**Kick-off: transforming radio-controlled car robot**

To the design team,

Our toy brand sells through large retail chains, which want a lead item for the autumn shelf and send back anything that breaks in its first week. We need a radio-controlled race car whose front body rises, turns once fully about its own length and ends up standing as a robot on the car's rear end. It must drive in both forms and fire darts. Plan for 60,000 a year.

What it has to do:

- As a car, fit within 420 x 220 x 140 mm, darts loaded. As a robot, stand at least 250 mm tall, with its forearms pointing forward.
- Weigh no more than 1.25 kg with cells.
- Reach at least 0.8 m/s as a car on smooth indoor floors.
- Change form on command, either way, within 5 s.
- As a robot, turn on the spot, and not tip over when it stands on a 10 degree slope.
- Carry six soft-headed suction darts and fire them one at a time by remote control. Toy rules allow 0.08 J per dart. Each dart must be longer than 57 mm.

What it must work with:

- Our existing 27 MHz hand controllers, which come on three channels so that three children can play together. The controller is not part of this job.
- A 9 V supply from household cells that any shop sells. The battery compartment may open only with a tool, and its fastenings must stay with the toy when they are undone.

Children will push the raised body down by hand, and hold an arm while it moves. Neither may break anything.

Mechanism, materials, processes and suppliers are open. Please come back with a layout, the reasons for it, and an honest verdict on each point above.

The designer's answer:

Heights are above the floor. "Ahead" and "behind" are measured from the lift axis.

## What decides the design

The first load is raising the body from flat. I estimate the body at 280 g with its centre 130 mm out: 0.28 x 9.81 x 0.13 = 0.36 N m. The second load is a child forcing that joint. The third is the robot's balance once its front wheels are in the air.

## One body that rises and turns

**1. A rigid body on a low base.** The body swings 90 degrees about an axis 37.5 mm up. Its front axles lie 15.5 mm below that axis when it is flat and their wheels have a radius of 22 mm, so they just meet the floor. Panels that unfold separately would each need a joint and a drive, so the fenders are fixed to the body.

**2. One motor lifts and twists.** A twist motor in the body would need leads that survive a full turn at every change. Instead, a 12-tooth pinion on the body's spindle rolls on a crown sector of 60-tooth pitch, so 72 degrees of lift give 360 degrees of twist.

**3. No twist in the lowest 18 degrees.** If the twist were spread over the whole lift, 5 degrees of lift would turn the body by 20. A front wheel would then reach 61 mm below the spindle's line, which is only 54 mm up there. So a fin on the carrier takes the crown along for the lowest 18 degrees and winds a torsion spring. That spring helps just where the weight's moment is greatest.

**4. The lift's gears.** A worm and 28 teeth, then 10:40, 10:36 and 8:41, make 2,066 to 1. The motor gives 0.7 mN m at 10,200 rpm. At 34% efficiency that is 0.49 N m and 30 degrees a second. The worst need comes near 30 degrees of lift. There the twist, which I estimate at up to 0.025 N m, adds five times its share: 0.87 x (0.36 + 5 x 0.025 x 0.87) = 0.41 N m. The worm's lead angle is 5.7 degrees, so it should hold any pose without current.

**5. A clutch for the child.** A face ratchet in the lift's train slips at 1.1 N m, or 5 N at the crest of the head. The sector's teeth then carry 1.1 / 0.0205 = 54 N. At module 1 and 5 mm width that is about 36 MPa (form factor 0.3). An arm held against the twist puts 1.1 / 0.024 = 46 N on the crown's teeth, about 57 MPa. Moist glass-filled nylon breaks near 100 MPa; its life under repeated slips is still to be proved.

**6. The spindle.** It is steel, 10 mm across in the body and 6 mm in the carrier, with a 2 mm bore. At 1.1 N m the journal sees 1,100 / 20.9 = 53 MPa. The twist pinion has only 0.6 mm of metal between its smallest root and its bore, so it is die-cast zinc.

**7. Keeping the twist in mesh.** The crown's flange runs 0.1 mm from a rib inside the upper base. The 2 mm nylon bracket alone would bend away under load and let the teeth jump.

## Forearms that would hit the floor

**8. Folding elbows.** The fists reach 54 mm ahead of the axis, so with the body flat they would stand 16.5 mm into the floor. One shaft carries both forearms and folds them by 72 degrees, which leaves about 4.5 mm of clearance. A fixed cam in the base pushes a 1.6 mm rod up through the spindle, so again no wire crosses the joint. The rod acts through a spring of 8 N, which gives way when a forearm is held. Two torsion springs raise the arms again.

## Standing and driving on two wheels

**9. A motor for each rear wheel.** Steered front wheels lose because they hang 229 mm up on the robot. Spur gears of 39.2 to 1 give 250 rpm on 75 mm tyres, or 0.98 m/s. At 0.022 N m per wheel the pull is 1.2 N. Rolling on a smooth floor needs about 0.3 N.

**10. Rollers that normally hang clear.** Two toe rollers 68 mm ahead and a tail roller 85 mm behind stop a fall. They hang 1.5 mm clear, since rollers in firm contact would take load off the tyres. The robot therefore leans about one degree on one end.

## Six darts, one spring

**11. A turning drum and a single striker.** Six barrels with their own springs and latches would need six triggers. Here six ramps behind the drum push one striker back by 5 mm and let it snap onto each dart in turn. The spring's force runs from 4.6 to 8.2 N, so it stores 6.4 x 0.005 = 0.032 J. The ramps need 8.2 N x 5/11.4 x 14.3 mm = 51 N mm before friction. A worm and spur gears, 502 to 1 in all, give 120 N mm and two darts a second.

**12. Darts.** They are 68 mm long, with a soft head moulded over the polypropylene shaft and through two cross holes.

## Power and leads stay in the base

**13. Six AA cells side by side** give 9 V under a bay roof 23 mm up. Two layers of three would push that roof into the drive motors. The door's two M2.5 screws have necks with clips, and their nuts are staked into the base.

**14. One board** is to hold the 27 MHz receiver and four motor bridges with current limits; the model shows only its sockets so far. A three-position switch selects the channel. Leaf switches slow the lift 8 degrees before each end. The battery plug has a wider pitch than the rest, so it fits no other socket.

## Making it, at 60,000 a year

- **Shells:** injection-moulded ABS, walls mostly about 2 mm, with 0.5 to 1 degree of draft on most faces. The base is split at axle height, so the drive gearboxes drop into half-round seats.
- **Gears and gearboxes:** moulded acetal gears, in nylon cases for wheels and lift and in the ABS housing of the launcher; glass-filled nylon for clutch plate, lift pinion, both sectors and carrier.
- **Soft and clear pieces:** TPE rear tyres and dart heads, polycarbonate lamps.
- **Steel:** half axles, front axles, clutch shaft, roller pins and push rod are cold-headed; the spindle is turned from tube and milled.
- **Bought:** four size 130 motors, switches, contacts, plugs, gear pins, clips and screws.

## Putting it together

1. Fit switches, arm cam, door nuts and contacts in the lower base.
2. Build both drive gearboxes on the bench, press on the wheel drivers and set the boxes in.
3. Build the lift gearbox with carrier, spindle, crown and bracket; screw it to the floor.
4. Fit the board and plug in the leads of the lower base.
5. Screw launcher and spoiler to the upper base, plug in the launcher's lead, then close the base. The twist must not be loaded before this, because the rib of decision 7 is in the upper base.
6. Add cells, door, rear panel, pods and wheels.
7. Build the body round the belly plate, slide it on the spindle and drive one cross screw.
8. Load the darts.

For service, the cross screw frees the body, and one screw frees each rear wheel. To open the base, take off body, wheels, pods, door and cells, then undo its four screws.

## Check against the brief

- **Car size:** met, 365 x 194 x 120 mm over spoiler, launcher and dart tips, within 420 x 220 x 140.
- **Robot height:** met, 289 mm against 250; forearms forward.
- **Mass:** not shown yet, 1.13 kg as reckoned is under a tenth below 1.25; to be weighed with leads and board parts.
- **Speed:** met, 0.98 m/s at 9 V against 0.8, with four times the pull that rolling needs. The robot drives on the same wheels.
- **Change of form:** met at 9 V, 82/30 + 8/12 = 3.4 s of the 5 allowed. With tired cells, to be tested.
- **Turning on the spot:** to be tested. The tail roller carries about 2 N and scrubs sideways, 2 x 0.4 x 79 = 63 N mm, and the wide tyres scrub as well. The drive gives 2 x 0.59 x 72 = 85 N mm at rated torque, which may not be enough, and over four times that at stall, as far as the tyres grip. So the tail roller must become a ball, which also rolls sideways.
- **10 degree slope:** met on my estimate of a centre of mass 80 mm up and 20 mm behind the axis, which tips first across the line from a tyre to the tail roller, past atan(44/80) = 29 degrees; to be tested.
- **Darts:** six carried; energy and length met, 0.032 J stored of 0.08 and 68 mm against 57. Firing singly isn't shown: no switch senses the drum, so the board must stop it by the fall in motor current after each shot.
- **Controllers and three channels:** provided for; the circuit still needs the controllers' codes from you; range to be tested.
- **9 V and battery door:** met, 6 x 1.5 V, and two captive screws that need a screwdriver.
- **Forced body and held arm:** clutch and spring give way by calculation; to be tested.
- **First week of play:** not shown; the half axle below must change, then come drops and repeated changes of form.

Weak spots I still have to close:

- The underside is only 3.5 mm up, so carpet may drag; if you want it to run there, the base must sit higher.
- A 50 N push on one rear wheel bends its 3 mm half axle to 50 x 18.9 / 2.65 = 357 MPa, near yield; it must become 4 mm, for 150 MPa.
- The spoiler stands on one strut and a stub glued to the launcher, which needs a screw too.
- The moulds of both bases and both pods still have upright shut-off faces, which wear; they need 3 degrees of slope.
- The gates of roller, elbow shaft and battery door lie very close to neighbouring pieces and must be moved or sunk.

design.py (build123d, millimetres) builds the pieces and their assembly, and ends with product, the parts list, where each made piece names the folder of its shop programs. Its other words: bodies: what moves as one, the first standing still; joins: how the copies of a body hold; joints: a tree, each at 0 in the pose drawn; flexible: thin and springy; stops: copies that meet at the end of a range; couples: gears, screws, belts and cables; followers: pushed along until they touch; rolls: how it runs on the floor; springs: their two ends; cables: drawn only; order: each copy with the way it comes from, and how far; show: about six seconds of the product at work; along: threaded on before the wire is fixed; yearly: how many are made in a year; spec: the ratings, loads, sizes and flows of such a product; drives: what moves each axis; tools: tool points with their payload. Part 1 of 5:

FILE: design.py
"""Radio-controlled race car that rises, twists and stands as a dart-firing robot."""
import math
from bisect import bisect
from functools import cache

from build123d import *


# ---- Moulding and fastening
DRAFT = 1  # degrees on walls
CORE_DRAFT, FIT_DRAFT = 0.6, 0.52  # degrees on bosses, ribs and wells, and on what fits or runs
SHUT_DRAFT = 3  # degrees on the edges of a notch through which the mould's halves shut
BASE_WALL, BODY_WALL, GEARBOX_WALL = 2, 1.9, 1.3
COVE, THIN_COVE = 1, 0.6  # radius in the corner between two walls, and between thin walls or at a rib's root
GATE_ROOM = 0.8  # left free over a gate's vestige
PLAY, GLUE = 0.1, 0.05  # between pieces that only locate each other, and for solvent cement
SMALL, LARGE = 2.2, 2.6  # screws for plastics
PILOT = {SMALL: 1.75, LARGE: 2.05}
CLEAR = {SMALL: 2.5, LARGE: 2.9}
BOSS = {SMALL: 4.6, LARGE: 5.4}
WELL = {SMALL: 5, LARGE: 6}
SCREW_HEAD = {SMALL: (4.2, 1.8), LARGE: (4.9, 2.2)}  # across, high
SCREW_SEAT = 1.6  # plastic under the head of a small screw
PIN = 2  # gear and roller pins
PIN_SEAT, NYLON_SEAT, PIN_BORE = 1.97, 1.95, 2.12  # pressed into ABS, pressed into nylon, running on it
PIVOT_Z = 37.5  # lift axis above the floor

# ---- Body: the car's top shell and the plate under it. The body's shells share the product's datum.
BELLY = [(60, 0), (99, 0, 100), (135, 5, 100), (215, 5, 100), (244, 3, 100), (295, -9)]  # z, y of the plate's front
PLATE = 2
# z, half width at the rim, the flank's hollow (x, y), half width of the ridge, top
HULL = [(68, 63.5, 22, 8, 13, 30), (85, 63.5, 23, 8.5, 14, 34), (99, 63.5, 24, 9.5, 15, 35), (118, 63, 24, 11.5, 15, 33.5), (132, 61, 24, 13, 15, 32),
        (144, 57, 23, 14, 14.5, 30.5), (155, 48.5, 22, 14.5, 14, 29), (165, 39, 21, 14.5, 14, 27.5), (176, 28, 19, 14.5, 13.5, 25.5), (190, 21.5, 17.5, 14.5, 13, 23),
        (215, 18.5, 16, 13, 12.5, 18), (244, 14.5, 13.3, 9.5, 11.5, 13), (262, 12.8, 12, 5.5, 10.5, 9), (283, 11, 10.4, -0.5, 9.2, 2.5)]
HULL_PLAN = [(33.5, 72, 3), (37.5, 98, 2.5), (70, 98.5), (70, 262), (13.5, 276, 0), (6, 279.5, 8)]  # half outline: root, notch beside the pods, nose tip
HOOD = [(22, 16.5, 73, 104.5, 5), (38, 13.5, 76, 103.5, 5), (43.5, 10.5, 80, 103, 4), (45.5, 6, 84, 101, 3)]  # air scoop: y, half width, from z, to z, radius
INTAKE = [(7.5, 37.5, 1), (5, 42.4, 1.5)]  # the scoop's mouth: x, y
CANOPY = [(100, 12.3, 30, 40), (130, 12.8, 27, 38), (165, 12, 22.5, 33.5), (200, 11, 16.5, 26.5), (222, 10, 12, 20.5), (236, 9.3, 9.5, 16)]  # z, half width, foot, top
CANOPY_ENDS, CANOPY_PEGS, PEG = (105, 233), (125, 195), 3
SHOULDER_DECK = [(30, 178, 2), (38, 182, 2), (38, 212, 2)]  # half outline of the flat behind the shoulders
DECK_TOP, DECK_SLOTS, DECK_LINE = 13, (186, 207), (25, 36, 192)  # the line: from x to x, at z
NOSE_SCREW, HEAD_SCREW, HEAD_PEG = (0, 268), (0, 221.5), (0, 239)
SHELL_SCREW, CHEST_SCREW, LEG_SCREW, ARM_SCREW = (17.5, 116), (29, 199), (12, 77), (50, 205)  # those of the left side
STRUT_SCREWS, FRONT_STRUT_SCREW, STRUT_SEAT = [(33, 222), (45, 221.5)], (7, 241), 4  # three screws hold each fender, under the shoulder pad and behind the head
SEAT_SUNK, SEAT_RAISED, LEG_SEAT, CROSS_SEAT = 0.8, PLATE + 0.6, -2, -11.9  # screw seats: two from the plate's front, and two at y
SHOULDER_Y, SHOULDER_Z, SHOULDER_R, SHOULDER_X = -1.5, 205, 8.5, (39.8, 58)
ARM_SEAT, ARM_TONGUE, TONGUE_HALF = SHOULDER_Y + 3, 4.4, 6
PAD = [(20.5, 219.8, 1), (27.5, 219.8), (29.5, 215.8, 1), (53.5, 215.8, 2), (49.5, 224, 6), (38, 230.5, 3), (25.5, 230.5, 2), (20.5, 223, 2)]
PAD_FRONT, PAD_DEPTH = -6.5, 1.2
PAD_DOTS = [(26, 224), (30.5, 227), (31.5, 221.5), (36, 224.5), (35.5, 219.3), (41, 224.5), (41, 219.5), (46.5, 220.5)]
FRONT_AXLE_Y, FRONT_AXLE_Z, FRONT_AXLE_X, FRONT_PIN, AXLE_WEB = -15.5, 229, (45.8, 61.5), 3, 5.3
SPINDLE_D, SPINDLE_TOP, CROSS_SCREW_Z, CROSS_THREAD = 10, 103.5, 79, 2.5

# ---- Fenders: z, inner wall, outer rim, top
FENDER = [(147, 75.8, 78.6, -13.5), (158, 71, 80.5, -2.5), (170, 66, 82, 7.5), (184, 60.5, 83.5, 17), (195, 56.5, 84.2, 22), (207, 54, 84.5, 26), (220, 53, 84.2, 27.5),
          (233, 52.5, 83.2, 26.5), (246, 52.2, 81, 22), (256, 52, 78.3, 17.5), (269, 52, 72.3, 9.5), (281, 52, 63.5, -2), (286, 52, 58.8, -8.5), (289.3, 52.2, 54.6, -14.3)]
FENDER_RIM, FENDER_ROOM = -16.3, (155, 284)
WHEEL_ARCH = 26.5
ARM_GAP = [(-20, 149), (-14.5, 150.5), (-5.5, 159.5, 30), (4, 171, 30), (10.5, 188, 15), (10, 217, 3), (-1, 219), (-7.5, 233.6, 2), (-20, 235)]  # y, z: the inner wall is cut away round arm and axle
ARM_GAP_PLAN = [(45, 148), (77, 148), (77.3, 160), (74, 175), (68, 195), (62, 240), (45, 240)]
LAMP = [(60.3, 276.5, 1), (73.3, 257, 4), (72, 241, 2), (60.3, 250, 5)]
LAMP_FOOT = [(-9.5, 285), (-4.5, 268), (6, 250), (9, 235), (31, 235), (31, 285)]  # y, z
LAMP_LAND = [(18.6, 243.5), (4, 257, 3), (6, 262, 8), (5.6, 271)]  # y, z: the window's outer edge ends in a land, not in a feather
LAMP_EDGE = [(70, 243), (78, 243), (78, 258), (69, 272), (62, 272)]
LAMP_FLUTES = range(246, 270, 2)  # z
LAMP_BULBS = [(69, 255.5, 14), (66, 250.5, 19.5)]  # x, z, top
STRAKE = [(66, 274), (69.5, 273, 1), (76.5, 263.5, 20), (79.5, 256.5, 1), (75, 256.5)]
FRONT_STRUT = [(3.8, 237.8), (16, 237.5), (56, 243), (56, 266), (45, 248.5, 12), (16, 244.5), (3.8, 244.2)]
FRONT_STRUT_FRAME = [(16.4, 237.7), (52.4, 242.65), (52.4, 259.9), (45, 248.4, 12), (16.4, 244.4)]  # ribs round a sunk web, under the strut
REAR_STRUT = [(19.6, 214.5), (56, 219), (56, 232), (19.6, 226.5)]
FRONT_STRUT_Y, STRUT_RIBS_Y, STRUT_BOSS_Y, STRUT_NOTCH = (5.4, 9), 1, 10.2, (237.1, 245.1)
REAR_STRUT_Y, REAR_STRUT_TOP = 7, [(19.6, 13.5), (56, 18.5)]  # a channel that deepens toward the fender: x, y
STRUT_WEBS = [((51.6, 53.7, 242.2, 261.8), 5.9, FENDER_RIM), ((52.6, 54.4, 218.3, 231.9), 7.5, -9)]  # they give the wall under the struts its draft: outline, from y, to y

# ---- Torso: half outlines (x, z), level by level from the back forward
TORSO_BACK = 6.5
CHEST = [(TORSO_BACK, [(17, 173), (34, 175, 3), (38, 196), (38, 209.5, 3), (15, 212.5)]), (-9, [(16, 174), (33.5, 175.6, 3), (37.5, 196), (37.5, 209, 3), (15, 212)]),
         (-15, [(13, 177), (27, 181.5, 3), (34.5, 196), (34, 207, 3), (15, 210.3)]), (-18.3, [(10.5, 180.5), (18, 186.5, 3), (23, 197), (22, 206.3, 3), (14, 208.5)])]
BREASTPLATE = [(-13, [(11.5, 177.5, 1), (19.5, 188.5, 2), (18.6, 210.8, 1.5)]), (-18.6, [(10, 180.6, 1), (18, 189.3, 2), (17.3, 209.4, 1.5)]), (-20, [(8.5, 184, 1), (16.3, 191, 2), (15.8, 207.8, 1.5)])]
YOKE = [(TORSO_BACK, [(39.5, 194, 2), (39.5, 215.2, 1)]), (-7, [(39.2, 194.3, 2), (39.2, 214.9, 1)]), (-9.5, [(36.7, 196.5, 2), (36.7, 212.4, 1)])]
COLLAR = [(TORSO_BACK, [(13.3, 208), (29.5, 208), (28.5, 215), (26.5, 219.4), (14.5, 219.4)]), (-7, [(13.6, 208.3), (29.1, 208.3), (28.2, 214.8), (26.3, 219.1), (14.8, 219.1)]),
          (-12.5, [(14, 208.6), (27, 208.6), (26, 211.5), (24.5, 213), (15, 213)])]
WAIST = [(TORSO_BACK, [(24.5, 155), (20, 168.3), (17.5, 168.5), (17.5, 180)]), (-9.5, [(24, 155.3), (19.6, 168), (17, 168.2), (17, 179.7)])]
ABDOMEN = [(-5, [(15, 156), (14.5, 168), (16.5, 182)]), (-11.5, [(14, 156.3), (13.5, 168), (15, 181.7)])]
BELT = [(TORSO_BACK, [(35, 143.6), (36, 160)]), (-12.4, [(34.6, 144), (35.6, 159.6)]), (-16.8, [(32, 144.4), (33.5, 155)])]
BUCKLE = [(-12, [(23.5, 143.7), (23.5, 158.6)]), (-16.9, [(23.2, 144.2), (23.2, 155.6)]), (-18, [(22.8, 151.5), (22.8, 154)])]
BELT_END = [(TORSO_BACK, [(24.2, 143.1), (35.5, 143.1), (36.6, 160.6), (24.2, 160.6)]), (-11, [(24.6, 143.4), (35.2, 143.4), (36.2, 160.3), (24.6, 160.3)]), (-17.2, [(25, 144.3), (32.5, 144.3), (35, 157), (25, 157)]), (-19.2, [(25.4, 152.5), (33.3, 152.5), (34, 154.8), (25.4, 154.8)])]
HIP = [(TORSO_BACK, [(30, 146), (37.5, 146), (39, 131), (44, 131), (46, 135), (43.5, 159.2), (30, 159.2)]), (-4.5, [(30.3, 146.3), (37.8, 146.3), (39.3, 131.3), (43.8, 131.3), (45.7, 135), (43.2, 158.9), (30.3, 158.9)]),
       (-7, [(30.6, 147), (38.6, 147), (40, 133.5), (43.5, 133.5), (44.5, 135.5), (42, 158), (30.6, 158)])]
LEGS = [(TORSO_BACK, [(16.3, 71.8, 2.5), (29, 150)]), (-16, [(15.3, 72.2, 2.5), (25.3, 149.6)])]
LEG_FRONT = [(72, -10.5), (144, -14.5)]  # z, y
LEG_PANEL, PANEL = [(7.6, 74.5, 0.5), (8.4, 81.5, 2), (13.3, 82.5, 0.5), (20.3, 143.2, 0.5)], 1.4
LEG_LINES = (88, 100, 112)
TASSET = [(5.5, 115.3, 4), (9.8, 120, 6), (10.2, 134), (8.6, 150)]
TASSET_SIDE = [(0, 152), (-14.5, 149.5), (-22.6, 137.3), (-22.6, 136), (-24, 133.7), (-19.5, 117, 2), (-14, 114), (0, 114)]

# ---- Head: z, half width, front
HEAD_SPLIT = -2
HELMET = [(232.5, 15.6, -19), (237, 15.7, -19), (242, 14.5, -16.7), (247, 11.2, -12.3), (250, 6.8, -7.5), (251.4, 3.5, -4.5)]
FACE = [(215.4, 6, -10.3), (219, 10.8, -11.9), (225, 13.2, -13.9), (231, 14, -16), (238, 14.2, -16.8)]
BROW = [(0, 232.8), (8, 233.4, 20), (17, 237.5), (17, 256)]
VISOR = [(0, 225.6, 9), (10.3, 229.6, 4), (11.6, 234), (7, 232.8), (0, 232.4)]
CREST = [(-1, 244), (-13.5, 245.5), (-10.3, 251.2, 1.5), (-6, 252), (-5, 254.5, 1), (-1, 254.7)]
CREST_PANEL, CREST_RIDGE = [(1.2, 247.2, 0.5), (1.8, 250.2, 0.5)], [(1.3, 240.5, 0.6), (2.6, 246)]
EAR = [(10.5, 221, 1), (15.6, 220.5, 2), (18.2, 225.5, 3), (18.2, 237, 2), (16, 240, 1), (12, 238, 1)]
CHIN = [(2, 215.7), (3, 217), (2.2, 225.5)]
CHEEK = [(3.8, 218.8), (10.8, 222.3), (11.2, 227), (3.8, 223.3)]
EAR_ROOM = [(9, 223.2), (14.6, 222.6, 1), (16.3, 226, 1), (16.3, 236, 1), (13.4, 238.2), (9, 238.2)]

# ---- Arms: outlines (y, z) of the left one
ELBOW_Y, ELBOW_Z, ELBOW_FOLD, ELBOW_PIN = -6, 178, 72, 4
# The lift folds both forearms: a cam in the base pushes a rod through the spindle, and the rod's sprung tappet bears on a finger of the elbow shaft
SHAFT_D, SHAFT_HUB, SHAFT_FORK, FINGER_DROP, SERRATION = 4.6, 6.8, (4.2, 6.4), 7.8, (5.3, 4.85)
CAM_SPARE = 0.9  # the cam lifts so much further than the elbows' stop needs; the tappet's spring takes up what the plays leave of it
ROD_D, ROD_CHAMFER, ROD_BORE, ROD_HEAD, ROD_STROKE = 1.6, 0.3, 2, (3.6, 1), -ELBOW_Y * math.radians(ELBOW_FOLD) + CAM_SPARE
CAM_R, CAM_SPAN, CAM_HALF, CAM_FOOT, CAM_BAR = 9.8, 88, 1.5, (8, 17.4), (14, 3.3)  # least radius, degrees of lift, half thickness; from y to y; from y, high
TAPPET_HALF, TAPPET_Y, TAPPET_ROOM, TAPPET_END = 3.4, (-3.3, 2.3), (141, 165), 1.5
ROD_Z = (PIVOT_Z - CAM_R - ROD_STROKE + 0.01, TAPPET_ROOM[0] + ROD_HEAD[1])
TAPPET_SPRING = dict(wire=0.5, outer=4.2, length=TAPPET_ROOM[1] - ROD_Z[1])
ARM_IN, ARM_SPLIT, ARM_OUT, FIST_IN, FIST_OUT = 47.8, 53, 64.4, 40.5, 56
LINK_X = (53.3, 58.1, 61.4)  # upper arm: inner face, cap's face, outer face
LINK_R, LINK_TOP = 7.5, 191.5
CUFF, CUFF_X = [(-32, 165.5, 2), (-13, 165.5, 2), (-13, 190, 2), (-32, 190, 2)], (45.2, 65.4)
ELBOW_DRUM = [(-18.5, 166.6), (4.6, 167.4, 10), (4.6, 188.6, 10), (-18.5, 189.4)]
FIST = [(-52, 169, 2), (-28, 169), (-28, 188.5), (-52, 188.5, 2)]
THUMB = [(-48, 186), (-45, 194, 2), (-35, 194.5, 2), (-33, 186)]
THUMB_HOLLOW = [(-45, 188.6), (-43.6, 191.6, 1), (-36.4, 191.8, 1), (-35.8, 188.6)]
FINGERS = (172.3, 176.6, 180.9, 185.2)
CUFF_SCREW, CUFF_PANEL, CUFF_GROOVES = (-25, 178), (-29, -15, 170, 186), (-25.5, -22, -18.5)
CLAW_X, CLAW_SLOT = (58.4, 61.5), (171.95, 184.55)
CLAW = [(-29, 172), (-32, 172), (-32, 170.5), (-41, 173), (-44, 173), (-48, 170.8, 3), (-62, 173, 25), (-73.5, 179.3, 0.6), (-59, 180, 0.5), (-66.3, 184.8, 0.6), (-54, 190.7, 4), (-43, 190.7, 1), (-42, 186.5),
        (-32, 186.5), (-32, 184.5), (-29, 184.5)]
ELBOW_SPRING = dict(wire=0.5, radius=3.7, angle=5 * 360 + 90, pitch=0.6, first_leg=14, last_leg=10.5)
ELBOW_SPRING_X, ELBOW_PRELOAD = 55, 95

# ---- Front wheels
FRONT_WHEEL_R, FRONT_WHEEL_X, FRONT_WHEEL_W, FRONT_RING = 22, 74.5, 8, 6
FRONT_PIN_X = FRONT_AXLE_X[0] - 0.1
FRONT_PIN_LENGTH = FRONT_WHEEL_X + 4 - FRONT_PIN_X
FRONT_PIN_PROFILE = [(0, -1.4), (2.3, -1.4), (2.7, -1), (2.7, 0), (FRONT_PIN / 2, 0), (FRONT_PIN / 2, FRONT_PIN_LENGTH - 0.5), (FRONT_PIN / 2 - 0.3, FRONT_PIN_LENGTH), (0, FRONT_PIN_LENGTH)]
FRONT_SPOKES, FRONT_CLAWS, CLAW_ANGLE, CLAW_WALL, FRONT_WHEEL_TURN = 8, 6, 19, 1, 15

# ---- Base: split at the height of the axles
BASE_HALF, BASE_FRONT, BASE_REAR, FLOOR_Z, DECK_Z, DRUM_R = 51, -27.3, 76, 5.5, 68, 32.2
AXLE_Y = 6
SLOT_HALF, BAND_HALF, BAND_R, BAND_SPAN = 6.6, 8.3, (28.4, 29.8), 101  # the band reaches so many degrees each way
CHIN_HALF = 10.7  # the band is rigid, so the bulge round its slot runs on down the front
PILLAR_X, PILLAR_Y, PILLAR_RIBS, SLOT_RIM = (19, 34), -31.3, 13, (1.6, 0.6)  # the rim round the band's slot: wide, high
SIDE_RIBS = (50, 56, 62, 68)
ENGINE_COVER, ENGINE_Y, ENGINE = (-30, 2, 24, 44), 58, [(-38, -6, 4, 4.4), (-13, 0, 9, 8), (-34, -31, 5.2, 5.4), (-24, -20, 5.2, 5.4)]  # pipe, block and collars: from x, to x, half width, high
DOOR_RIBS, DOOR_TONGUE = (30, 62), (45, 2.5, 1.1)  # the tongue: half width, long, and the lip's height under it
BAY_FRONT, BAY_TOP, CELLS, CELL_PITCH, CELL_D, CELL_L, CELL_Z = 19.3, 21, 6, 15.8, 14.3, 50.3, 13.4  # takes IEC R6 (AA) cells
BAY_REAR, CONTACT_SLOT, TAG_X, TAG_Z = BASE_REAR - 2.4, 1.4, 44.5, 28
DOOR, DOOR_SCREW, SUNK_Z = 1.8, (30, 12.4), FLOOR_Z + 2.2  # door and pods are screwed to the floor at SUNK_Z
DOOR_THREAD, DOOR_NECK, DOOR_NUT_Z = (2.5, 8), (1.9, 5.5), 11.5  # captive M2.5 x 8 screws whose necks take a DIN 6799 clip 1.9, in ISO 4032 nuts
NUT_HEIGHT, NUT_RIM, NUT_LIP = 2, 1.1, (3.6, 0.8)  # a rim so high stands round each nut and is heat-staked over it to a lip: its eye, its thickness
CASE_SCREWS, CASE_SEAT = [(41, -21.2), (-41, -21.2), (39, 66.5), (-39, 66.5)], 49
PANEL_SCREW, POD_SCREW_LOW, POD_SCREW_TOP = (24, 28.5), (43, -9), (45, 28)
BOARD_Z, BOARD, BOARD_SCREWS = 48.5, (-33, 33, 37.5, 72), [(0, 41), (14, 68), (-14, 68)]
POWER_SWITCH, CHANNEL_SWITCH, CLAMP_SCREW = (26, -12), (26, 0), (26, -5.4)
SPOILER_SCREW = (-45.5, 60)

# ---- Pods: outlines (y, z) of the left one
POD_IN, POD_RIM, POD_WALL, POD_TAB, POD_LEAN = 51.3, 4.6, 2.7, 2, 0.012
POD = [(-75.5, POD_RIM), (-75.3, 10.8, 2), (-65, 13, 20), (-51.5, 21, 30), (-40, 37, 50), (-34, 55, 40), (-30.5, 68.5, 12), (-12, 77.3, 40), (6, 79.3, 50), (24, 77, 30), (33, 72), (33.6, POD_RIM)]
# z, the outer face at the toe, where it starts to flare (x, y) and where it meets the tyre (x, y)
POD_FLANK = [(POD_RIM, 77.8, 79.6, -59, 85.8, -28), (27, 77.4, 79.2, -47, 85.5, -27.8), (46, 77, 78.6, -36, 85, -25), (64, 76.7, 78, -30, 82.6, -17), (80, 76.4, 77.6, -12, 79.6, 0)]
POD_ARCH, POD_HEEL, POD_EDGE = 38.8, -21.5, 1.1
POD_PANEL = [(-33, 50), (-35.6, 49.5), (-36.5, 42), (-44, 20.5), (-57, 13.5), (-64.5, POD_RIM), (-20, POD_RIM)]  # raised side panel
RAMP_X, RAMP_WALL = (53.6, 75.4), 1.2
RAMP = [(-30.9, 66), (-33.2, 55), (-37.6, 41), (-41.3, 26), (-43.6, 15)]  # its ribbed face, from the top down
RAMP_FLOOR, RAMP_RIBS = 9.7, 30
TOE_X, TOE_Y, TOE_HUMP, TAIL_Y = 64.5, -68, 5.2, 85
ROLLER_D, ROLLER_W, ROLLER_PIN, ROLLER_PIN_WAY = 9, 6.6, 14, 2.3
TOE_Z, TAIL_Z, TOE_ARCH, TOE_ROOM = 6, 6, 6.5, 7  # the rollers hang 1.5 clear of the floor: the tyres always carry, and the robot leans on one end
ROLLER_PIN_X, TOE_KEEL = TOE_X - ROLLER_PIN / 2, 3.7  # a keel under the toe closes the pin's seat
ROLLER_PIN_PROFILE = [(0, 0), (PIN / 2 - 0.15, 0), (PIN / 2, 0.2), (PIN / 2, ROLLER_PIN - 0.4), (PIN / 2 - 0.25, ROLLER_PIN), (0, ROLLER_PIN)]

# ---- Rear wheels
TYRE_R, RIM_R, WHEEL_X, WHEEL_W, SPOKES, TREADS = 37.5, 31, 58, 30, 10, 24
TYRE_GRIP, RIM_TAPER = 0.7, 0.5  # its bore is stretched so far; the rim's draft
SPOKE = [(5, 1.3, 17.5, 18.5, 20.2), (26, 1.9, 23.8, 26.8, 28.6), (28.4, 1.9, 24.4, 27, 28.6)]  # radius, half width; foot, widest line and ridge
AXLE, AXLE_LENGTH, AXLE_COLLAR = 3, 30, (5.6, 12.5, 13.4)  # the collar: across, from, to
HALF_AXLE = [(0, 0), (AXLE / 2 - 0.3, 0), (AXLE / 2, 0.5), *[(d / 2, AXLE_COLLAR[k]) for d, k in ((AXLE, 1), (AXLE_COLLAR[0], 1), (AXLE_COLLAR[0], 2), (AXLE, 2))],
             (AXLE / 2, AXLE_LENGTH - 0.5), (AXLE / 2 - 0.3, AXLE_LENGTH), (0, AXLE_LENGTH)]
HEXAGON, HEXAGON_Z, HUB_SEAT = 7, (-4.6, 15.2), 17.2  # the wheel slides on a hexagon and is screwed to its end

# ---- Rear panel: outlines (x, z)
PANEL_DEPTH, PANEL_WALL, PANEL_Z = 4.5, 2.5, (FLOOR_Z - DOOR, 63.5)
PANEL_CENTRE, DOME_Z, DOME_D = [(33, 25, 2), (33, 62.5, 2)], 38, 21
PANEL_SEAT, DOME_SEAT = BASE_REAR + 2, BASE_REAR + PANEL_DEPTH + 3.2
TAIL_LAMPS, TAIL_LAMP_D = [(23, 52), (10.5, 57.5)], 7
PANEL_RIBS = (38, 44)
EXHAUST, GRILLE, DOME_RIBS = [(14, 8, 1), (40, 8, 1), (38, 23.5, 1), (12, 23.5, 1)], (12.8, 14.8, 16.8, 18.8), 7

# ---- Spoiler: outlines (y, z)
SPOILER_HALF = 84
BLADE = [(70, 98.6, 0.5), (104, 101.2, 0.5), (104, 103.4), (88.5, 103.2), (88, 102.6), (82, 102.5, 20), (70, 100.2, 0.5)]
END_PLATE = [(68, 98, 1), (112, 99.6, 1), (113, 107.5, 1.5), (100, 113.5, 1.5), (70, 104.5, 1.5)]
STRUT = [(DECK_Z, 57.5, 63.5, 73, 1.7), (100.3, 65, 70, 85, 2.1)]  # z; y of its nose, of its parting line and of its tail; half thickness
STRUT_TAPER, STUB = 0.115, (38, 79.5)  # the taper toward its nose gives that side its draft

PINION, SMALL_GEAR, BIG_GEAR, BIG_PINION, AXLE_GEAR = (0.5, 10), (0.5, 28), (0.5, 40), (0.6, 12), (0.6, 42)
CLUTCH_DRIVER, CLUTCH_GEAR, LIFT_PINION, LIFT_SECTOR, DRUM_GEAR = (0.6, 10), (0.6, 36), (1, 8), (1, 41), (0.5, 64)
SHIFT = {PINION: 0.3, CLUTCH_DRIVER: 0.3, LIFT_PINION: 0.5}  # profile shift, in modules
TWIST_MODULE, TWIST_TEETH, CROWN_TEETH, TWIST_R, TWIST_SHIFT = 0.8, 12, 60, 24, 0.3
FACE_WIDTH, SMALL_LENGTH, BIG_LENGTH, LIFT_LENGTH, THINNED = 3, 8.4, 10.2, 10.7, 0.15  # THINNED: taken off each tooth, in modules
WEB_GATE, GATE_PAD = 5.5, 1.8  # the axle gear, the big gear and the lift gear are gated at this radius, on a pad so wide
WORM_PITCH_R, WORM_LENGTH, MOTOR_GAP = 2.5, 10, 2  # the gap lies between a motor's front and its pinion or worm
WORM_OFFSET, WORM_REACH = WORM_PITCH_R + SMALL_GEAR[0] * SMALL_GEAR[1] / 2, 8.5
MOTOR_D, MOTOR_FLATS, MOTOR_L, MOTOR_SHAFT, MOTOR_BOSS = 20.1, 15.1, 25, 2, 6.1  # size 130


def pitch_radius(gear):
    return gear[0] * (gear[1] / 2 + SHIFT.get(gear, 0))


def meshing(at, first, second, angle):
    """Where a gear stands that meshes with the one at a place, in a direction."""
    reach = pitch_radius(first) + pitch_radius(second)
    return at[0] + reach * math.cos(math.radians(angle)), at[1] + reach * math.sin(math.radians(angle))


# ---- Drive gearbox: X to the rear from the axle, Z outward from the lid's inner face
DRIVE_X, DRIVE_WIDTH, DRIVE_SPLIT = 33.6, 14.9, 7
DRIVE_BIG = meshing((0, 0), AXLE_GEAR, BIG_PINION, 0)
DRIVE_SMALL = meshing(DRIVE_BIG, BIG_GEAR, PINION, 0)
DRIVE_MOTOR = meshing(DRIVE_SMALL, SMALL_GEAR, PINION, 0)
DRIVE_ROOM, DRIVE_CRADLE = 13.7, (33.8, 37)  # half height at the axle; from x to x, where ribs of floor and deck hold the box's inner side
DRIVE_TRUNNIONS, DRIVE_EARS = [((0, 0), 7), (DRIVE_MOTOR, 6)], [(-17, 0), (DRIVE_MOTOR[0] + 13.4, 0)]
DRIVE_BIG_Z, DRIVE_SMALL_Z, DRIVE_GEAR_Z, DRIVE_PIN_Z = 2.8, 4.6, (3, 8), (0.5, 14.5)  # the pins lie in blind holes

# ---- Lift and twist: X to the rear and Y up from the lift axis, Z to the robot's left
LIFT_BOX_Z, LIFT_BOX_FOOT = (-33.3, -14), -26.6
LIFT_SPLIT = sum(LIFT_BOX_Z) / 2
CLUTCH_ANGLE, CLUTCH_ROOM = 33, 11.9
CLUTCH_AT = meshing((0, 0), LIFT_SECTOR, LIFT_PINION, CLUTCH_ANGLE)
LIFT_BIG = meshing(CLUTCH_AT, CLUTCH_GEAR, CLUTCH_DRIVER, 171)
LIFT_SMALL = meshing(LIFT_BIG, BIG_GEAR, PINION, 216)
LIFT_MOTOR = (LIFT_SMALL[0] - WORM_OFFSET, LIFT_SMALL[1] - WORM_REACH)
LIFT_BOX_BACK = LIFT_MOTOR[0] + MOTOR_D / 2 + 0.2 + GEARBOX_WALL
LIFT_EARS, LIFT_PIN = [(-11.3, 20.1), (1.2, -12), (15.5, -3.5)], 18
LIFT_BIG_Z, CLUTCH_GEAR_Z, CLUTCH_DISC_Z, CLUTCH_TEETH, CLUTCH_DEPTH, CLUTCH_R = -29.6, (-25.3, -19.8), (-18.6, -16.4), 12, 1.1, (4.8, 7.5)
# The clutch's spring is caught between a clip and the collar of the shaft that turns with it, so its force rubs on nothing.
CLUTCH_SHAFT, CLUTCH_SEAT, CLUTCH_COLLAR, CLUTCH_HUB = (3, -33.1, -8.8), (4, -19.6), (6.5, -15.6), -22.8  # across, and where each ends
CLUTCH_PRESS = 0.03  # plate and pinion on its knurls: glass-filled nylon bears little stretch
CLUTCH_GROOVE = (2.3, -31.05, -30.4)  # for a DIN 6799 clip 2.3
CLUTCH_SPRING = dict(wire=0.7, outer=5.2, length=CLUTCH_HUB - CLUTCH_GROOVE[1] - 0.6)
SECTOR_Z, SECTOR_SPAN, SQUARE, STUB_D, TRUNNION_D = (-13.8, -8.8), (-72, 54), 9.4, 6.3, 9
BAND_WEB, BAND_SPOKES, BAND_RIBS = 1.8, (0, 45, 72, 108, 135, 180), range(-2, 186, 4)
CARRIER_Y, CARRIER_D, CARRIER_HUB, CARRIER_FIN = (-6.2, 20.7), 10.4, 12, 4
SPINDLE_LOW, SPINDLE_END, SPINDLE_STEP, SPINDLE_FLAT = 6, -8.7, 26, (3.6, 1.9)  # the flat that clocks the pinion: from the axis, long
SPINDLE_TIP, SPINDLE_LEAD, SPINDLE_CENTRE = SPINDLE_TOP - PIVOT_Z - 0.3, (0.3, 0.5), 2.6  # lead-in: deep, long; centre hole
SPINDLE_RELIEF = (3, 39)  # across, down to: it keeps the cross screw and its thread's burrs off the push rod
SPINDLE_GROOVE = (5, CARRIER_Y[0] - PLAY - 0.8, CARRIER_Y[0] - PLAY)  # groove for a DIN 6799 clip 5
TWIST_FACE = (21.2, 25.6)
CROWN_Z, CROWN_SPAN, CROWN_POST, CROWN_POST_D, TWIST_LIFT = (9.1, 11), (66, 174), 22, 4, 72  # the body turns once in TWIST_LIFT degrees of lift
BRACKET_Z, BRACKET_FOOT, BRACKET_TOP, BRACKET_R, BRACKET_BOSS = (12.2, 14.2), (-13, 2.6), 24.5, 19.4, 12.6
CROWN_BACKING = (16, 18.4)
CROWN_FLANGE_R, CROWN_FLANGE_LEAD, CROWN_FLANGE_END = 28, 0.5, 160  # the crown's flange, with a chamfer outside this radius, runs from the first tooth to so many degrees
THRUST_R, THRUST_ROOT, THRUST_TAPER = 25, 1.2, 1.5  # the drum's rib behind that flange: radius of its edge, thickness at its root, degrees on each side
THRUST_LEAD, THRUST_ENDS = (0.4, 1.5), (PIVOT_Z + 0.5, 13)  # its lead-in: deep, long; it runs from z in front to y at the rear
LIFT_TIE, LIFT_FEET = (27, 21), [(2.6, LIFT_SPLIT + 3.2), (7.6, 13.2)]  # one screw ties gearbox and bracket, and two hold them on the floor: (X, Y), and (X, Z)
ASSIST_SPRING = dict(wire=1.2, radius=7.5, angle=3 * 360 + 90, pitch=1.3, first_leg=19, last_leg=23)
ASSIST_Z, ASSIST_KEEPER, ASSIST_PRELOAD, ASSIST_ARM = 15.6, 20.8, 72, 16
ASSIST_END = math.degrees(math.asin((ASSIST_SPRING["radius"] + (ASSIST_SPRING["wire"] + CROWN_POST_D) / 2) / CROWN_POST))

# ---- Leaf switches at the lift's ends, as sold: X along the leaves from their root. They close after 0.6 of the 2.1 that the carrier's arm presses them, and bear 3.2.
LIMIT_BLOCK, LIMIT_HEIGHT, LIMIT_HOLE, LIMIT_TAGS, LIMIT_TAG = (-5, 0, -2.8, 7.4), 5, (-2.5, 5), (-1.6, 0, 1.6), 4.5
LEAF, LEAF_WIDE, LEAF_LENGTHS, LEAF_GAP, LEAF_ROOT = 0.2, 2.8, (13, 7), 0.6, 1.2
LIMIT_R, LIMIT_Z, LIMIT_ARM, LIMIT_TRAVEL = 21.5, BRACKET_Z[0] - LIMIT_HEIGHT, 10, 16  # the leaves' root, the block's face, the arm's nose; degrees
LIMIT_PRESS = math.degrees(math.asin((CARRIER_FIN + LEAF) / 2 / (LIMIT_R - LIMIT_ARM)))

# ---- Launcher: Z along the barrel from the split of its housing, X to the robot's left, Y up
LAUNCHER_TILT, LAUNCHER_AT = 28, (85.3, 65.2, 75.4)
LAUNCHER = Location(LAUNCHER_AT, (90 - LAUNCHER_TILT, 0, 0))
LAUNCHER_WALL, LAUNCHER_DEPTH, LAUNCHER_BOX_W = 1.7, 12, (-9.6, 19.2)
BREECH_R, BARREL = 19.3, [(18.7, 12), (18.5, 21.6), (18, 22), (17.85, 28), (17.3, 28.6), (17.1, 36), (16.3, 38.5)]  # radius, z
SHIELD, SHIELD_R, SHIELD_ENDS, SHIELD_NOTCH = (-16, 48), 20.7, (-8, 17), (4, 6)  # raised plate on the outer side: degrees, radius, z; its notch: half width, down to z
BOX_RIBS, BOX_PANEL, CAP_DIMPLES = (-1, 3.5, 8), [(-75, 13.5), (-68, 0.5, 1), (-27, 0.5, 1), (-27, 9.5, 1), (-66, 9.5), (-68.5, 13.5)], (10.4, 8)  # y; outline; radius, number
DARTS, DART_CIRCLE, DART_D, DART_Z, DART_HEAD = 6, 10.5, 4.2, (-2, 66), (10, 6.6, 17.8)  # head: cup, sleeve, length
MAGAZINE_R, MAGAZINE_Z, DART_FLIGHT = 15, (9, 49), 110
RING_GEAR_Z, RAMP_Z, RAMP_R, RAMP_REST, JOURNAL = (5.3, 9), (-1, -6), (13.4, 15.1), 14, 6.6
RING_SEAT, RING_FLANGE, IDLER_WIDTH, BARREL_BORE = RING_GEAR_Z[1] - 1.8, 0.9, 3.5, DART_D + 0.3
DART_DATUM, DART_KEYS, DART_KEY, FINGER_GUIDE = 53.5, (-2, 2), 1.8, (8.6, 12.9, -2.6)  # cross holes that the head's rubber fills; cheeks beside the striker's finger: from, to, top
STRIKER_ANGLE, STRIKER_OUT, STRIKER_D, STRIKER_LENGTH, FINGER = -45, 21, 6.4, 20, (2.4, 3.6)
DRUM_ANGLE, RAMP_START, RAMP_CLIMB = 0, RAMP_REST - 6, 360 / DARTS - RAMP_REST
FINGER_EDGE = (STRIKER_ANGLE - DRUM_ANGLE) % (360 / DARTS) + math.degrees(math.asin(FINGER[0] / 2 / RAMP_R[0]))
STRIKER_COCKED = (RAMP_Z[0] - RAMP_Z[1]) * (FINGER_EDGE - RAMP_START) / RAMP_CLIMB + 0.03  # as it stands on its ramp
STRIKER_Z = RAMP_Z[0] - STRIKER_COCKED
STRIKER_SPRING = dict(wire=0.5, outer=4, length=STRIKER_Z + STRIKER_LENGTH - FINGER[1] - 2 + LAUNCHER_DEPTH - LAUNCHER_WALL)
IDLER_AT = meshing((0, 0), DRUM_GEAR, SMALL_GEAR, 163)
SECOND_AT = meshing(IDLER_AT, SMALL_GEAR, PINION, 210)
FIRST_AT = meshing(SECOND_AT, SMALL_GEAR, PINION, 192)
LAUNCHER_PINS, PIN_TOP, SECOND_Z = [(FIRST_AT, 16), (SECOND_AT, 14), (IDLER_AT, 10)], 10.4, 2  # place and length
LAUNCHER_MOTOR = (FIRST_AT[0] - WORM_REACH, FIRST_AT[1] + WORM_OFFSET)
LAUNCHER_END, LAUNCHER_SEAT = LAUNCHER_MOTOR[0] - MOTOR_L - 5 - LAUNCHER_WALL, LAUNCHER_MOTOR[1] - MOTOR_FLATS / 2 - PLAY
SEAT_X = LAUNCHER_AT[0] + LAUNCHER_END - 0.5
LAUNCHER_FEET, LAUNCHER_FOOT_Z, LAUNCHER_LEAD_X = (-58, -68), -6.5, -75
FOOT_SLOT, PLUG_WAY = (3, 3.6), (5.4, 7)  # holes in the deck, wide and long: for the foot screws, and to pass the lead's JST PH plug
LAUNCHER_SCREWS = [(-50.3, -5.2), (-31, 15), (-21, -5.2)]
POST_WEB, POST_TIES = 1, [*LAUNCHER_SCREWS[1:], (SECOND_AT[0], LAUNCHER_BOX_W[0] + 1)]  # webs from the second gear's post to two screw wells and the box's wall

# ---- Bought parts and the receiver board
MOTOR_CAP, MOTOR_TAIL, MOTOR_TABS, MOTOR_TAB_X = 5, 1.5, 3, 6.6
POWER_SWITCH_SIZE = dict(length=12.7, width=6.9, height=8, lever=(4, 3), travel=4, pins=(-4.7, 0, 4.7), pin=1.2)
CHANNEL_SWITCH_SIZE = dict(length=10.6, width=4.4, height=4.5, lever=(2, 1.5), travel=4, pins=(-3, -1, 1, 3), pin=0.6)
CONTACT_Y, CONTACT_PLATE, CONTACT_HEIGHT = (BAY_FRONT + 0.2, BAY_REAR - 0.2), 0.3, (-6.5, 7.5)
CONTACT_BARB, END_BARB = (1.75, -0.5, 6.5), 7.9  # stands out, from its tip to its root; from the cell's axis on a single contact
CONTACT_SPRING = CONTACT_Y[1] - CONTACT_Y[0] - 3 * CONTACT_PLATE - CELL_L  # as the cell presses it, from 7 free
BOARD_T, BOARD_CORNER = 1.6, 2
PH = dict(pitch=2, end=2, wide=4.5, height=6, mated=8, pin=0.5, hole=0.75)  # JST PH; end: from the last pin to the housing's end
XH = dict(pitch=2.5, end=2.45, wide=5.75, height=7, mated=9.8, pin=0.64, hole=1)  # JST XH: the battery's plug fits no other socket
SOCKETS = {"battery": (28.2, 42, 2, XH), "left motor": (8, 41.5, 2, PH), "right motor": (-8, 41.5, 2, PH), "lift motor": (-16, 41.5, 2, PH), "launcher motor": (11, 60.5, 2, PH),
           "channel": (28, 49, 3, PH), "limits": (18.5, 41.5, 4, PH)}  # x, y, ways, series
AERIAL_AT, AERIAL_HOLE = (-30, 69), 1

# ---- Where the units stand
SIDES = (1, -1)  # left, right
LIFT = Location(Plane((0, 0, PIVOT_Z), x_dir=(0, 1, 0), z_dir=(1, 0, 0)))
DRIVES = [Location(Plane((side * DRIVE_X, AXLE_Y, PIVOT_Z), x_dir=(0, 1, 0), z_dir=(side, 0, 0))) for side in SIDES]
LIFT_MOTOR_AT = LIFT * Location(Plane((*LIFT_MOTOR, LIFT_SPLIT), x_dir=(1, 0, 0), z_dir=(0, 1, 0)))
LAUNCHER_MOTOR_AT = LAUNCHER * Location(Plane((*LAUNCHER_MOTOR, 0), x_dir=(0, 0, -1), z_dir=(1, 0, 0)))
MOTORS = [*[drive * Pos(*DRIVE_MOTOR) for drive in DRIVES], LIFT_MOTOR_AT, LAUNCHER_MOTOR_AT]
DRUM = LAUNCHER * Rot(0, 0, DRUM_ANGLE)
STRIKER = LAUNCHER * Rot(0, 0, STRIKER_ANGLE) * Pos(STRIKER_OUT, 0, 0)
ASSIST = LIFT * Pos(0, 0, ASSIST_Z) * Rot(0, 0, ASSIST_END - ASSIST_SPRING["angle"])
ELBOW_SPRING_L = ELBOW_SPRING["pitch"] * ELBOW_SPRING["angle"] / 360
ELBOW_SPRINGS = [Location(Plane((x, ELBOW_Y, ELBOW_Z), x_dir=(0, 0, -1), z_dir=(1, 0, 0))) for x in (ELBOW_SPRING_X, -ELBOW_SPRING_X - ELBOW_SPRING_L)]
FLIP = Rot(180, 0, 0)


def spot(axis, u, v, w):
    """The point w along an axis and (u, v) across it: (y, z) for x, (x, z) for y, (x, y) for z."""
    return Vector({"x": (w, u, v), "y": (u, w, v), "z": (u, v, w)}[axis])


def polar(radius, angle, centre=(0, 0)):
    return centre[0] + radius * math.cos(math.radians(angle)), centre[1] + radius * math.sin(math.radians(angle))


def both(half):
    """A whole outline from its half at positive u."""
    return [*half, *[(-p[0], *p[1:]) for p in half[::-1] if p[0]]]


def sided(points, side):
    return [(side * p[0], *p[1:]) for p in points]


def rect(u0, u1, v0, v1, radius=0):
    return [(u0, v0, radius), (u1, v0, radius), (u1, v1, radius), (u0, v1, radius)]


def corners(points):
    """Each corner of an outline with its radius and the directions to the corners before and after it."""
    flat = [Vector(p[0], p[1]) for p in points]
    for k, p in enumerate(points):
        yield flat[k], p[2] if len(p) > 2 else 0, (flat[k - 1] - flat[k]).normalized(), (flat[(k + 1) % len(flat)] - flat[k]).normalized()


def inset(points, by):
    """An outline moved inward; its radii follow."""
    hand = math.copysign(1, sum(a[0] * b[1] - a[1] * b[0] for a, b in zip(points, [*points[1:], points[0]])))
    moved = []
    for corner, radius, back, on in corners(points):
        first, second = Vector(back.Y, -back.X) * hand, Vector(-on.Y, on.X) * hand
        new = corner + (first + second) * (by / (1 + first.dot(second)))
        moved.append((new.X, new.Y, radius and max(radius - math.copysign(1, on.cross(back).Z * hand) * by, 0.25)))
    return moved


def outline(axis, points, w):
    """A closed wire across an axis through corners (u, v) or (u, v, radius)."""
    runs = []
    for corner, radius, back, on in corners(points):
        half = math.acos(max(back.dot(on), -1)) / 2
        run = [corner + back * (radius / math.tan(half)), corner + (back + on).normalized() * (radius / math.sin(half) - radius), corner + on * (radius / math.tan(half))] if radius else [corner]
        runs.append([spot(axis, p.X, p.Y, w) for p in run])
    edges = []
    for run, following in zip(runs, [*runs[1:], runs[0]]):
        edges += [Edge.make_three_point_arc(*run)] if len(run) > 1 else []
        edges.append(Edge.make_line(run[-1], following[0]))
    return Wire(edges)


def facets(axis, levels):
    """A ruled loft through outlines: (w, corners) for each level."""
    return Solid.make_loft([outline(axis, points, w) for w, points in levels], ruled=True)


def prism(axis, points, start, end, draft=DRAFT):
    """An outline extruded from start to end, narrowing by its draft."""
    if draft:
        return facets(axis, [(start, points), (end, inset(points, abs(end - start) * math.tan(math.radians(draft))))])
    return Solid.extrude(Face(outline(axis, points, start)), spot(axis, 0, 0, end - start))


def crowned(axis, points, start, end, edge, draft=DRAFT):
    """A drafted extrusion whose far edge is rounded off in two facets."""
    way, lean = math.copysign(1, end - start), (abs(end - start) - edge) * math.tan(math.radians(draft))
    return facets(axis, [(start, points), (end - way * edge, inset(points, lean)), (end - way * 0.3 * edge, inset(points, lean + 0.3 * edge)), (end, inset(points, lean + edge))])


def rod(axis, at, d, start, end, draft=0):
    """A round of diameter d at start, narrowing by its draft toward end."""
    plane, length = Plane(spot(axis, *at, start), z_dir=spot(axis, 0, 0, end - start)), abs(end - start)
    return Solid.make_cone(d / 2, d / 2 - length * math.tan(math.radians(draft)), length, plane) if draft else Solid.make_cylinder(d / 2, length, plane)


def turned(axis, at, profile, angle=360):
    """A profile of (radius, w) or (radius, w, corner radius) revolved about an axis."""
    plane = Plane(spot(axis, *at, 0), x_dir=spot(axis, 1, 0, 0), z_dir=spot(axis, 0, 0, 1))
    return plane * Solid.revolve(Face(outline("y", profile, 0)), angle, Axis.Z)


def boss(axis, at, size, face, root):
    """A screw boss from its free face back to the wall that it stands on."""
    return rod(axis, at, BOSS[size], face, root, -CORE_DRAFT)


def bore(axis, at, d, mouth, end, lead=0.3, draft=0):
    """A hole with a lead-in at its mouth, d across half way down."""
    way, lean = math.copysign(1, end - mouth), abs(end - mouth) / 2 * math.tan(math.radians(draft))
    return turned(axis, at, [(0, mouth), (d / 2 + lean + lead, mouth), (d / 2 + lean, mouth + way * lead), (d / 2 - lean, end), (0, end)])


def pilot(axis, at, size, mouth, end):
    """The hole in which a screw forms its thread."""
    return bore(axis, at, PILOT[size], mouth, end, 0.2, FIT_DRAFT)


def belt(circles):
    """The outline that wraps circles (u, v, radius), taken anticlockwise; a negative radius is passed on its other side."""
    lines = []
    for (u0, v0, r0), (u1, v1, r1) in zip(circles, [*circles[1:], circles[0]]):
        way = math.atan2(v1 - v0, u1 - u0) - math.acos((r0 - r1) / math.hypot(u1 - u0, v1 - v0))
        lines.append(Vector(math.cos(way), math.sin(way)))
    tips = [Vector(u, v) + (a + b) * (r / (1 + a.dot(b))) for (u, v, r), a, b in zip(circles, [lines[-1], *lines], lines)]
    return [(p.X, p.Y, abs(c[2])) for p, c in zip(tips, circles)]


def along(table, x):
    """Reads a table of (x, value) between its rows."""
    k = min(max(bisect([row[0] for row in table], x), 1), len(table) - 1)
    return table[k - 1][1] + (table[k][1] - table[k - 1][1]) * (x - table[k - 1][0]) / (table[k][0] - table[k - 1][0])


def even(rows, start, end, count):
    """Rows at steps that close up toward both ends, on curves that pass through the given ones and never overshoot them."""
    rates = [[(v - u) / (b[0] - a[0]) for u, v in zip(a, b)] for a, b in zip(rows, rows[1:])]
    slopes = [rates[0], *([2 * p * q / (p + q) if p * q > 0 else 0 for p, q in zip(a, b)] for a, b in zip(rates, rates[1:])), rates[-1]]
    for step in range(count):
        share = step / (count - 1)
        z = start + (end - start) * (share + (1 - math.cos(math.pi * share)) / 2) / 2
        k = min(max(bisect([row[0] for row in rows], z), 1), len(rows) - 1) - 1
        h = rows[k + 1][0] - rows[k][0]
        t = (z - rows[k][0]) / h
        yield [(1 + 2 * t) * (1 - t) ** 2 * a + t * (1 - t) ** 2 * h * p + t * t * (3 - 2 * t) * b + t * t * (t - 1) * h * q for a, b, p, q in zip(rows[k], rows[k + 1], slopes[k], slopes[k + 1])]


def flowing(rows, section, start, end, count=16):
    """A smooth body along z. For each row, section gives a chain of (x, y), which is rounded off and closed by a straight foot."""
    wires = []
    for row in even(rows, start, end, count):
        chain = [Vector(x, y, row[0]) for x, y in section(*row)]
        knots = [chain[0], *[(a + b) / 2 for a, b in zip(chain[1:-2], chain[2:-1])], chain[-1]]
        wires.append(Wire([*[Edge.make_bezier(a, corner, b) for a, corner, b in zip(knots, chain[1:], knots[1:])], Edge.make_line(chain[-1], chain[0])]))
    return Solid.make_loft(wires)


def common(first, *others):
    for other in others:
        first = (first & other).solids().sort_by(SortBy.VOLUME)[-1]
    return first

def coved(solid, radius=COVE, where=lambda at: True):
    """A solid with its sharp edges rounded; where picks them by their middles. Cut out as a room, it leaves a radius between its walls."""
    sides = {}
    for face in solid.faces():
        for edge in face.edges():
            sides.setdefault(edge, []).append(face)
    turn = lambda edge: sides[edge][0].normal_at(edge @ 0.5).get_angle(sides[edge][-1].normal_at(edge @ 0.5))
    return solid.solid().fillet(radius, [edge for edge in sides if where(edge @ 0.5) and turn(edge) > 45])


def join(*solids):
    add(list(solids))


def cut(*solids):
    add(list(solids), mode=Mode.SUBTRACT)


def trim(solid):
    add(solid, mode=Mode.INTERSECT)


def leg_tips(place, wire, radius, angle, pitch, first_leg, last_leg):
    return (place * Pos(radius, -first_leg)).position, (place * Rot(0, 0, angle) * Pos(radius, last_leg, pitch * angle / 360)).position


def torsion_spring(wire, radius, angle, pitch, first_leg, last_leg):
    """A coil about z that starts on +x and winds anticlockwise, with two straight legs."""
    first, last = leg_tips(Pos(), wire, radius, angle, pitch, first_leg, last_leg)
    with BuildPart() as spring:
        with BuildLine() as path:
            coil = Helix(pitch, pitch * angle / 360, radius)
            Spline(first, coil @ 0, tangents=((0, 1, 0), coil % 0))
            Spline(coil @ 1, last, tangents=(coil % 1, last - coil @ 1))
        with BuildSketch(Plane(first, z_dir=(0, 1, 0))):
            Circle(wire / 2)
        sweep(path=path.wire())
    return spring.part


def coil_spring(wire, outer, length):
    with BuildPart() as spring:
        with BuildSketch():
            Circle(outer / 2)
            Circle(outer / 2 - wire, mode=Mode.SUBTRACT)
        extrude(amount=length)
    return spring.part


# ---- Body
def behind(offset):
    """All that lies behind the belly plate's front, moved back by offset."""
    line = [(y + offset, z, *radius) for z, y, *radius in BELLY]
    return prism("x", [*line, (70, BELLY[-1][0]), (70, BELLY[0][0])], -95, 95, 0)


@cache
def hull(wall=0):
    def section(z, width, flank_x, flank_y, ridge, top):
        foot, slant = along(BELLY, z), 0.82 * wall
        edge = foot + PLATE + min(4, 0.6 * (flank_y - foot - PLATE))
        half = [(width - wall, foot - 2 - wall), (width - 0.25 - wall, edge - wall), (width - 0.3 - 0.12 * (width - flank_x) - wall, edge + 0.15 * (flank_y - edge) + 0.1 - wall),
                (flank_x - slant, flank_y - slant), (ridge - slant, top - 0.9 - wall)]
        return [*half, (0, top + 0.3 - wall), *sided(half[::-1], -1)]

    return common(flowing(HULL, section, HULL[0][0], HULL[-1][0], 20), prism("y", inset(both(HULL_PLAN), wall), -12, 50))


def hood(wall=0):
    return facets("y", [(y - wall * (1 if k else 6), inset(rect(-half, half, low, high, radius), wall * (0.9 - 0.12 * k))) for k, (y, half, low, high, radius) in enumerate(HOOD)])


def intake():
    return prism("z", both(INTAKE), 99, 160, -DRAFT)


def strut_notch(x0, x1, more=0):
    """The top shell's notch for a fender's front strut."""
    top, (low, high) = FRONT_STRUT_Y[1] + GLUE + more, STRUT_NOTCH
    return prism("y", rect(x0, x1, low - more, high + more), top, 0, -SHUT_DRAFT)


def make_top_shell():
    shell_face, nose_face = along(BELLY, SHELL_SCREW[1]) + SEAT_RAISED, along(BELLY, NOSE_SCREW[1]) + SEAT_RAISED
    deck_foot = along(BELLY, CHEST_SCREW[1]) + PLATE
    with BuildPart() as shell:
        join(hull(), hood(), crowned("y", both(SHOULDER_DECK), 4, DECK_TOP, 1.2))
        trim(behind(PLATE))
        cut(hull(BODY_WALL), hood(BODY_WALL), prism("y", inset(both(SHOULDER_DECK), BODY_WALL), 3, DECK_TOP - BODY_WALL))
        posts = [boss("y", at, SMALL, shell_face, 30) for at in both([SHELL_SCREW])] + [boss("y", NOSE_SCREW, SMALL, nose_face, 12)]
        join(*[common(post, hull(BODY_WALL / 2)) for post in posts])
        join(*[rod("y", at, WELL[SMALL] + 2.6, deck_foot, DECK_TOP - 1, -CORE_DRAFT) for at in both([CHEST_SCREW])])
        for at in both([CHEST_SCREW]):
            cut(rod("y", at, WELL[SMALL], deck_foot + SCREW_SEAT, DECK_TOP + 1, -CORE_DRAFT), rod("y", at, CLEAR[SMALL], 0, DECK_TOP))
        cut(*[pilot("y", at, SMALL, shell_face, shell_face + 13) for at in both([SHELL_SCREW])], pilot("y", NOSE_SCREW, SMALL, nose_face, nose_face + 5.4))
        cut(*[rod("y", (0, z), PEG + PLAY, 12, 45) for z in CANOPY_PEGS])
        cut(rod("z", (0, 0), SPINDLE_D + 0.4, 70, 76), intake())
        for side in (1, -1):
            cut(strut_notch(side * 9.2, side * 18))
            cut(*[prism("y", rect(side * (CHEST_SCREW[0] - 1), side * (CHEST_SCREW[0] + 1), z - 2.2, z + 2.2, 0.8), DECK_TOP, DECK_TOP - 0.7, 5) for z in DECK_SLOTS])
            cut(prism("y", rect(side * DECK_LINE[0], side * DECK_LINE[1], DECK_LINE[2] - 0.4, DECK_LINE[2] + 0.4), DECK_TOP, DECK_TOP - 0.5, 15))
    return shell.part


def make_canopy():
    def section(wall):
        return lambda z, width, foot, top: both([(width - wall, foot - wall), (width - 0.7 - wall, top - 1.3 - wall), (0, top + 0.6 - wall)])[:3] + sided([(width - 0.7 - wall, top - 1.3 - wall), (width - wall, foot - wall)], -1)

    start, end = CANOPY_ENDS
    with BuildPart() as canopy:
        join(common(flowing(CANOPY, section(0), CANOPY[0][0], CANOPY[-1][0], 10), prism("y", rect(-20, 20, start, end), 5, 45)))
        cut(common(flowing(CANOPY, section(1.6), CANOPY[0][0], CANOPY[-1][0], 10), prism("y", rect(-20, 20, start + 1.6, end - 10), 5, 45)), hull(-GLUE))
        for z in CANOPY_PEGS:
            top = along([(row[0], row[3]) for row in CANOPY], z)
            join(rod("y", (0, z), PEG, top - 1, top - 10.5, CORE_DRAFT))
    return canopy.part


def shoulder(wall=0):
    """The drum that the left arm hangs on."""
    radius, back = SHOULDER_R - wall, 7 + wall
    side = [(back, SHOULDER_Z - radius - 0.4), (SHOULDER_Y - radius, SHOULDER_Z - radius, radius - 0.1), (SHOULDER_Y - radius, SHOULDER_Z + radius, radius - 0.1), (back, SHOULDER_Z + radius + 0.4)]
    return common(prism("x", side, 30, 65, 0), prism("y", inset(rect(*SHOULDER_X, 190, 220), wall), back + 0.5, -20, CORE_DRAFT))


def axle_arm():
    """The web that carries the left front axle."""
    x, z = FRONT_AXLE_X[0], FRONT_AXLE_Z
    return facets("y", [(6.5, rect(x - 0.25, x + AXLE_WEB - 0.2, z - 4.1, z + 4.1)), (FRONT_AXLE_Y, rect(x, x + AXLE_WEB + 0.05, z - 3.85, z + 3.85))])


def shaft_slot(way, reach=38, more=0):
    """A seat for the elbow shaft that is open to the back (1) or to the front (-1)."""
    radius, depth = SHAFT_D / 2 + 0.12 + more, 14
    half = radius * math.tan(math.radians(45 - SHUT_DRAFT / 2))
    end, mouth, wide = ELBOW_Y - way * radius, ELBOW_Y + way * depth, half + (depth + radius) * math.tan(math.radians(SHUT_DRAFT))
    return prism("x", [(end, ELBOW_Z - half, radius - 0.05), (end, ELBOW_Z + half, radius - 0.05), (mouth, ELBOW_Z + wide), (mouth, ELBOW_Z - wide)], -reach, reach, 0)


def tongue_notch(x0, x1, more=0):
    """The shoulder's notch for the upper arm's tongue."""
    half = TONGUE_HALF + PLAY + more
    return prism("y", rect(x0, x1, SHOULDER_Z - half, SHOULDER_Z + half), ARM_SEAT - 0.05 - more, 9, -SHUT_DRAFT)
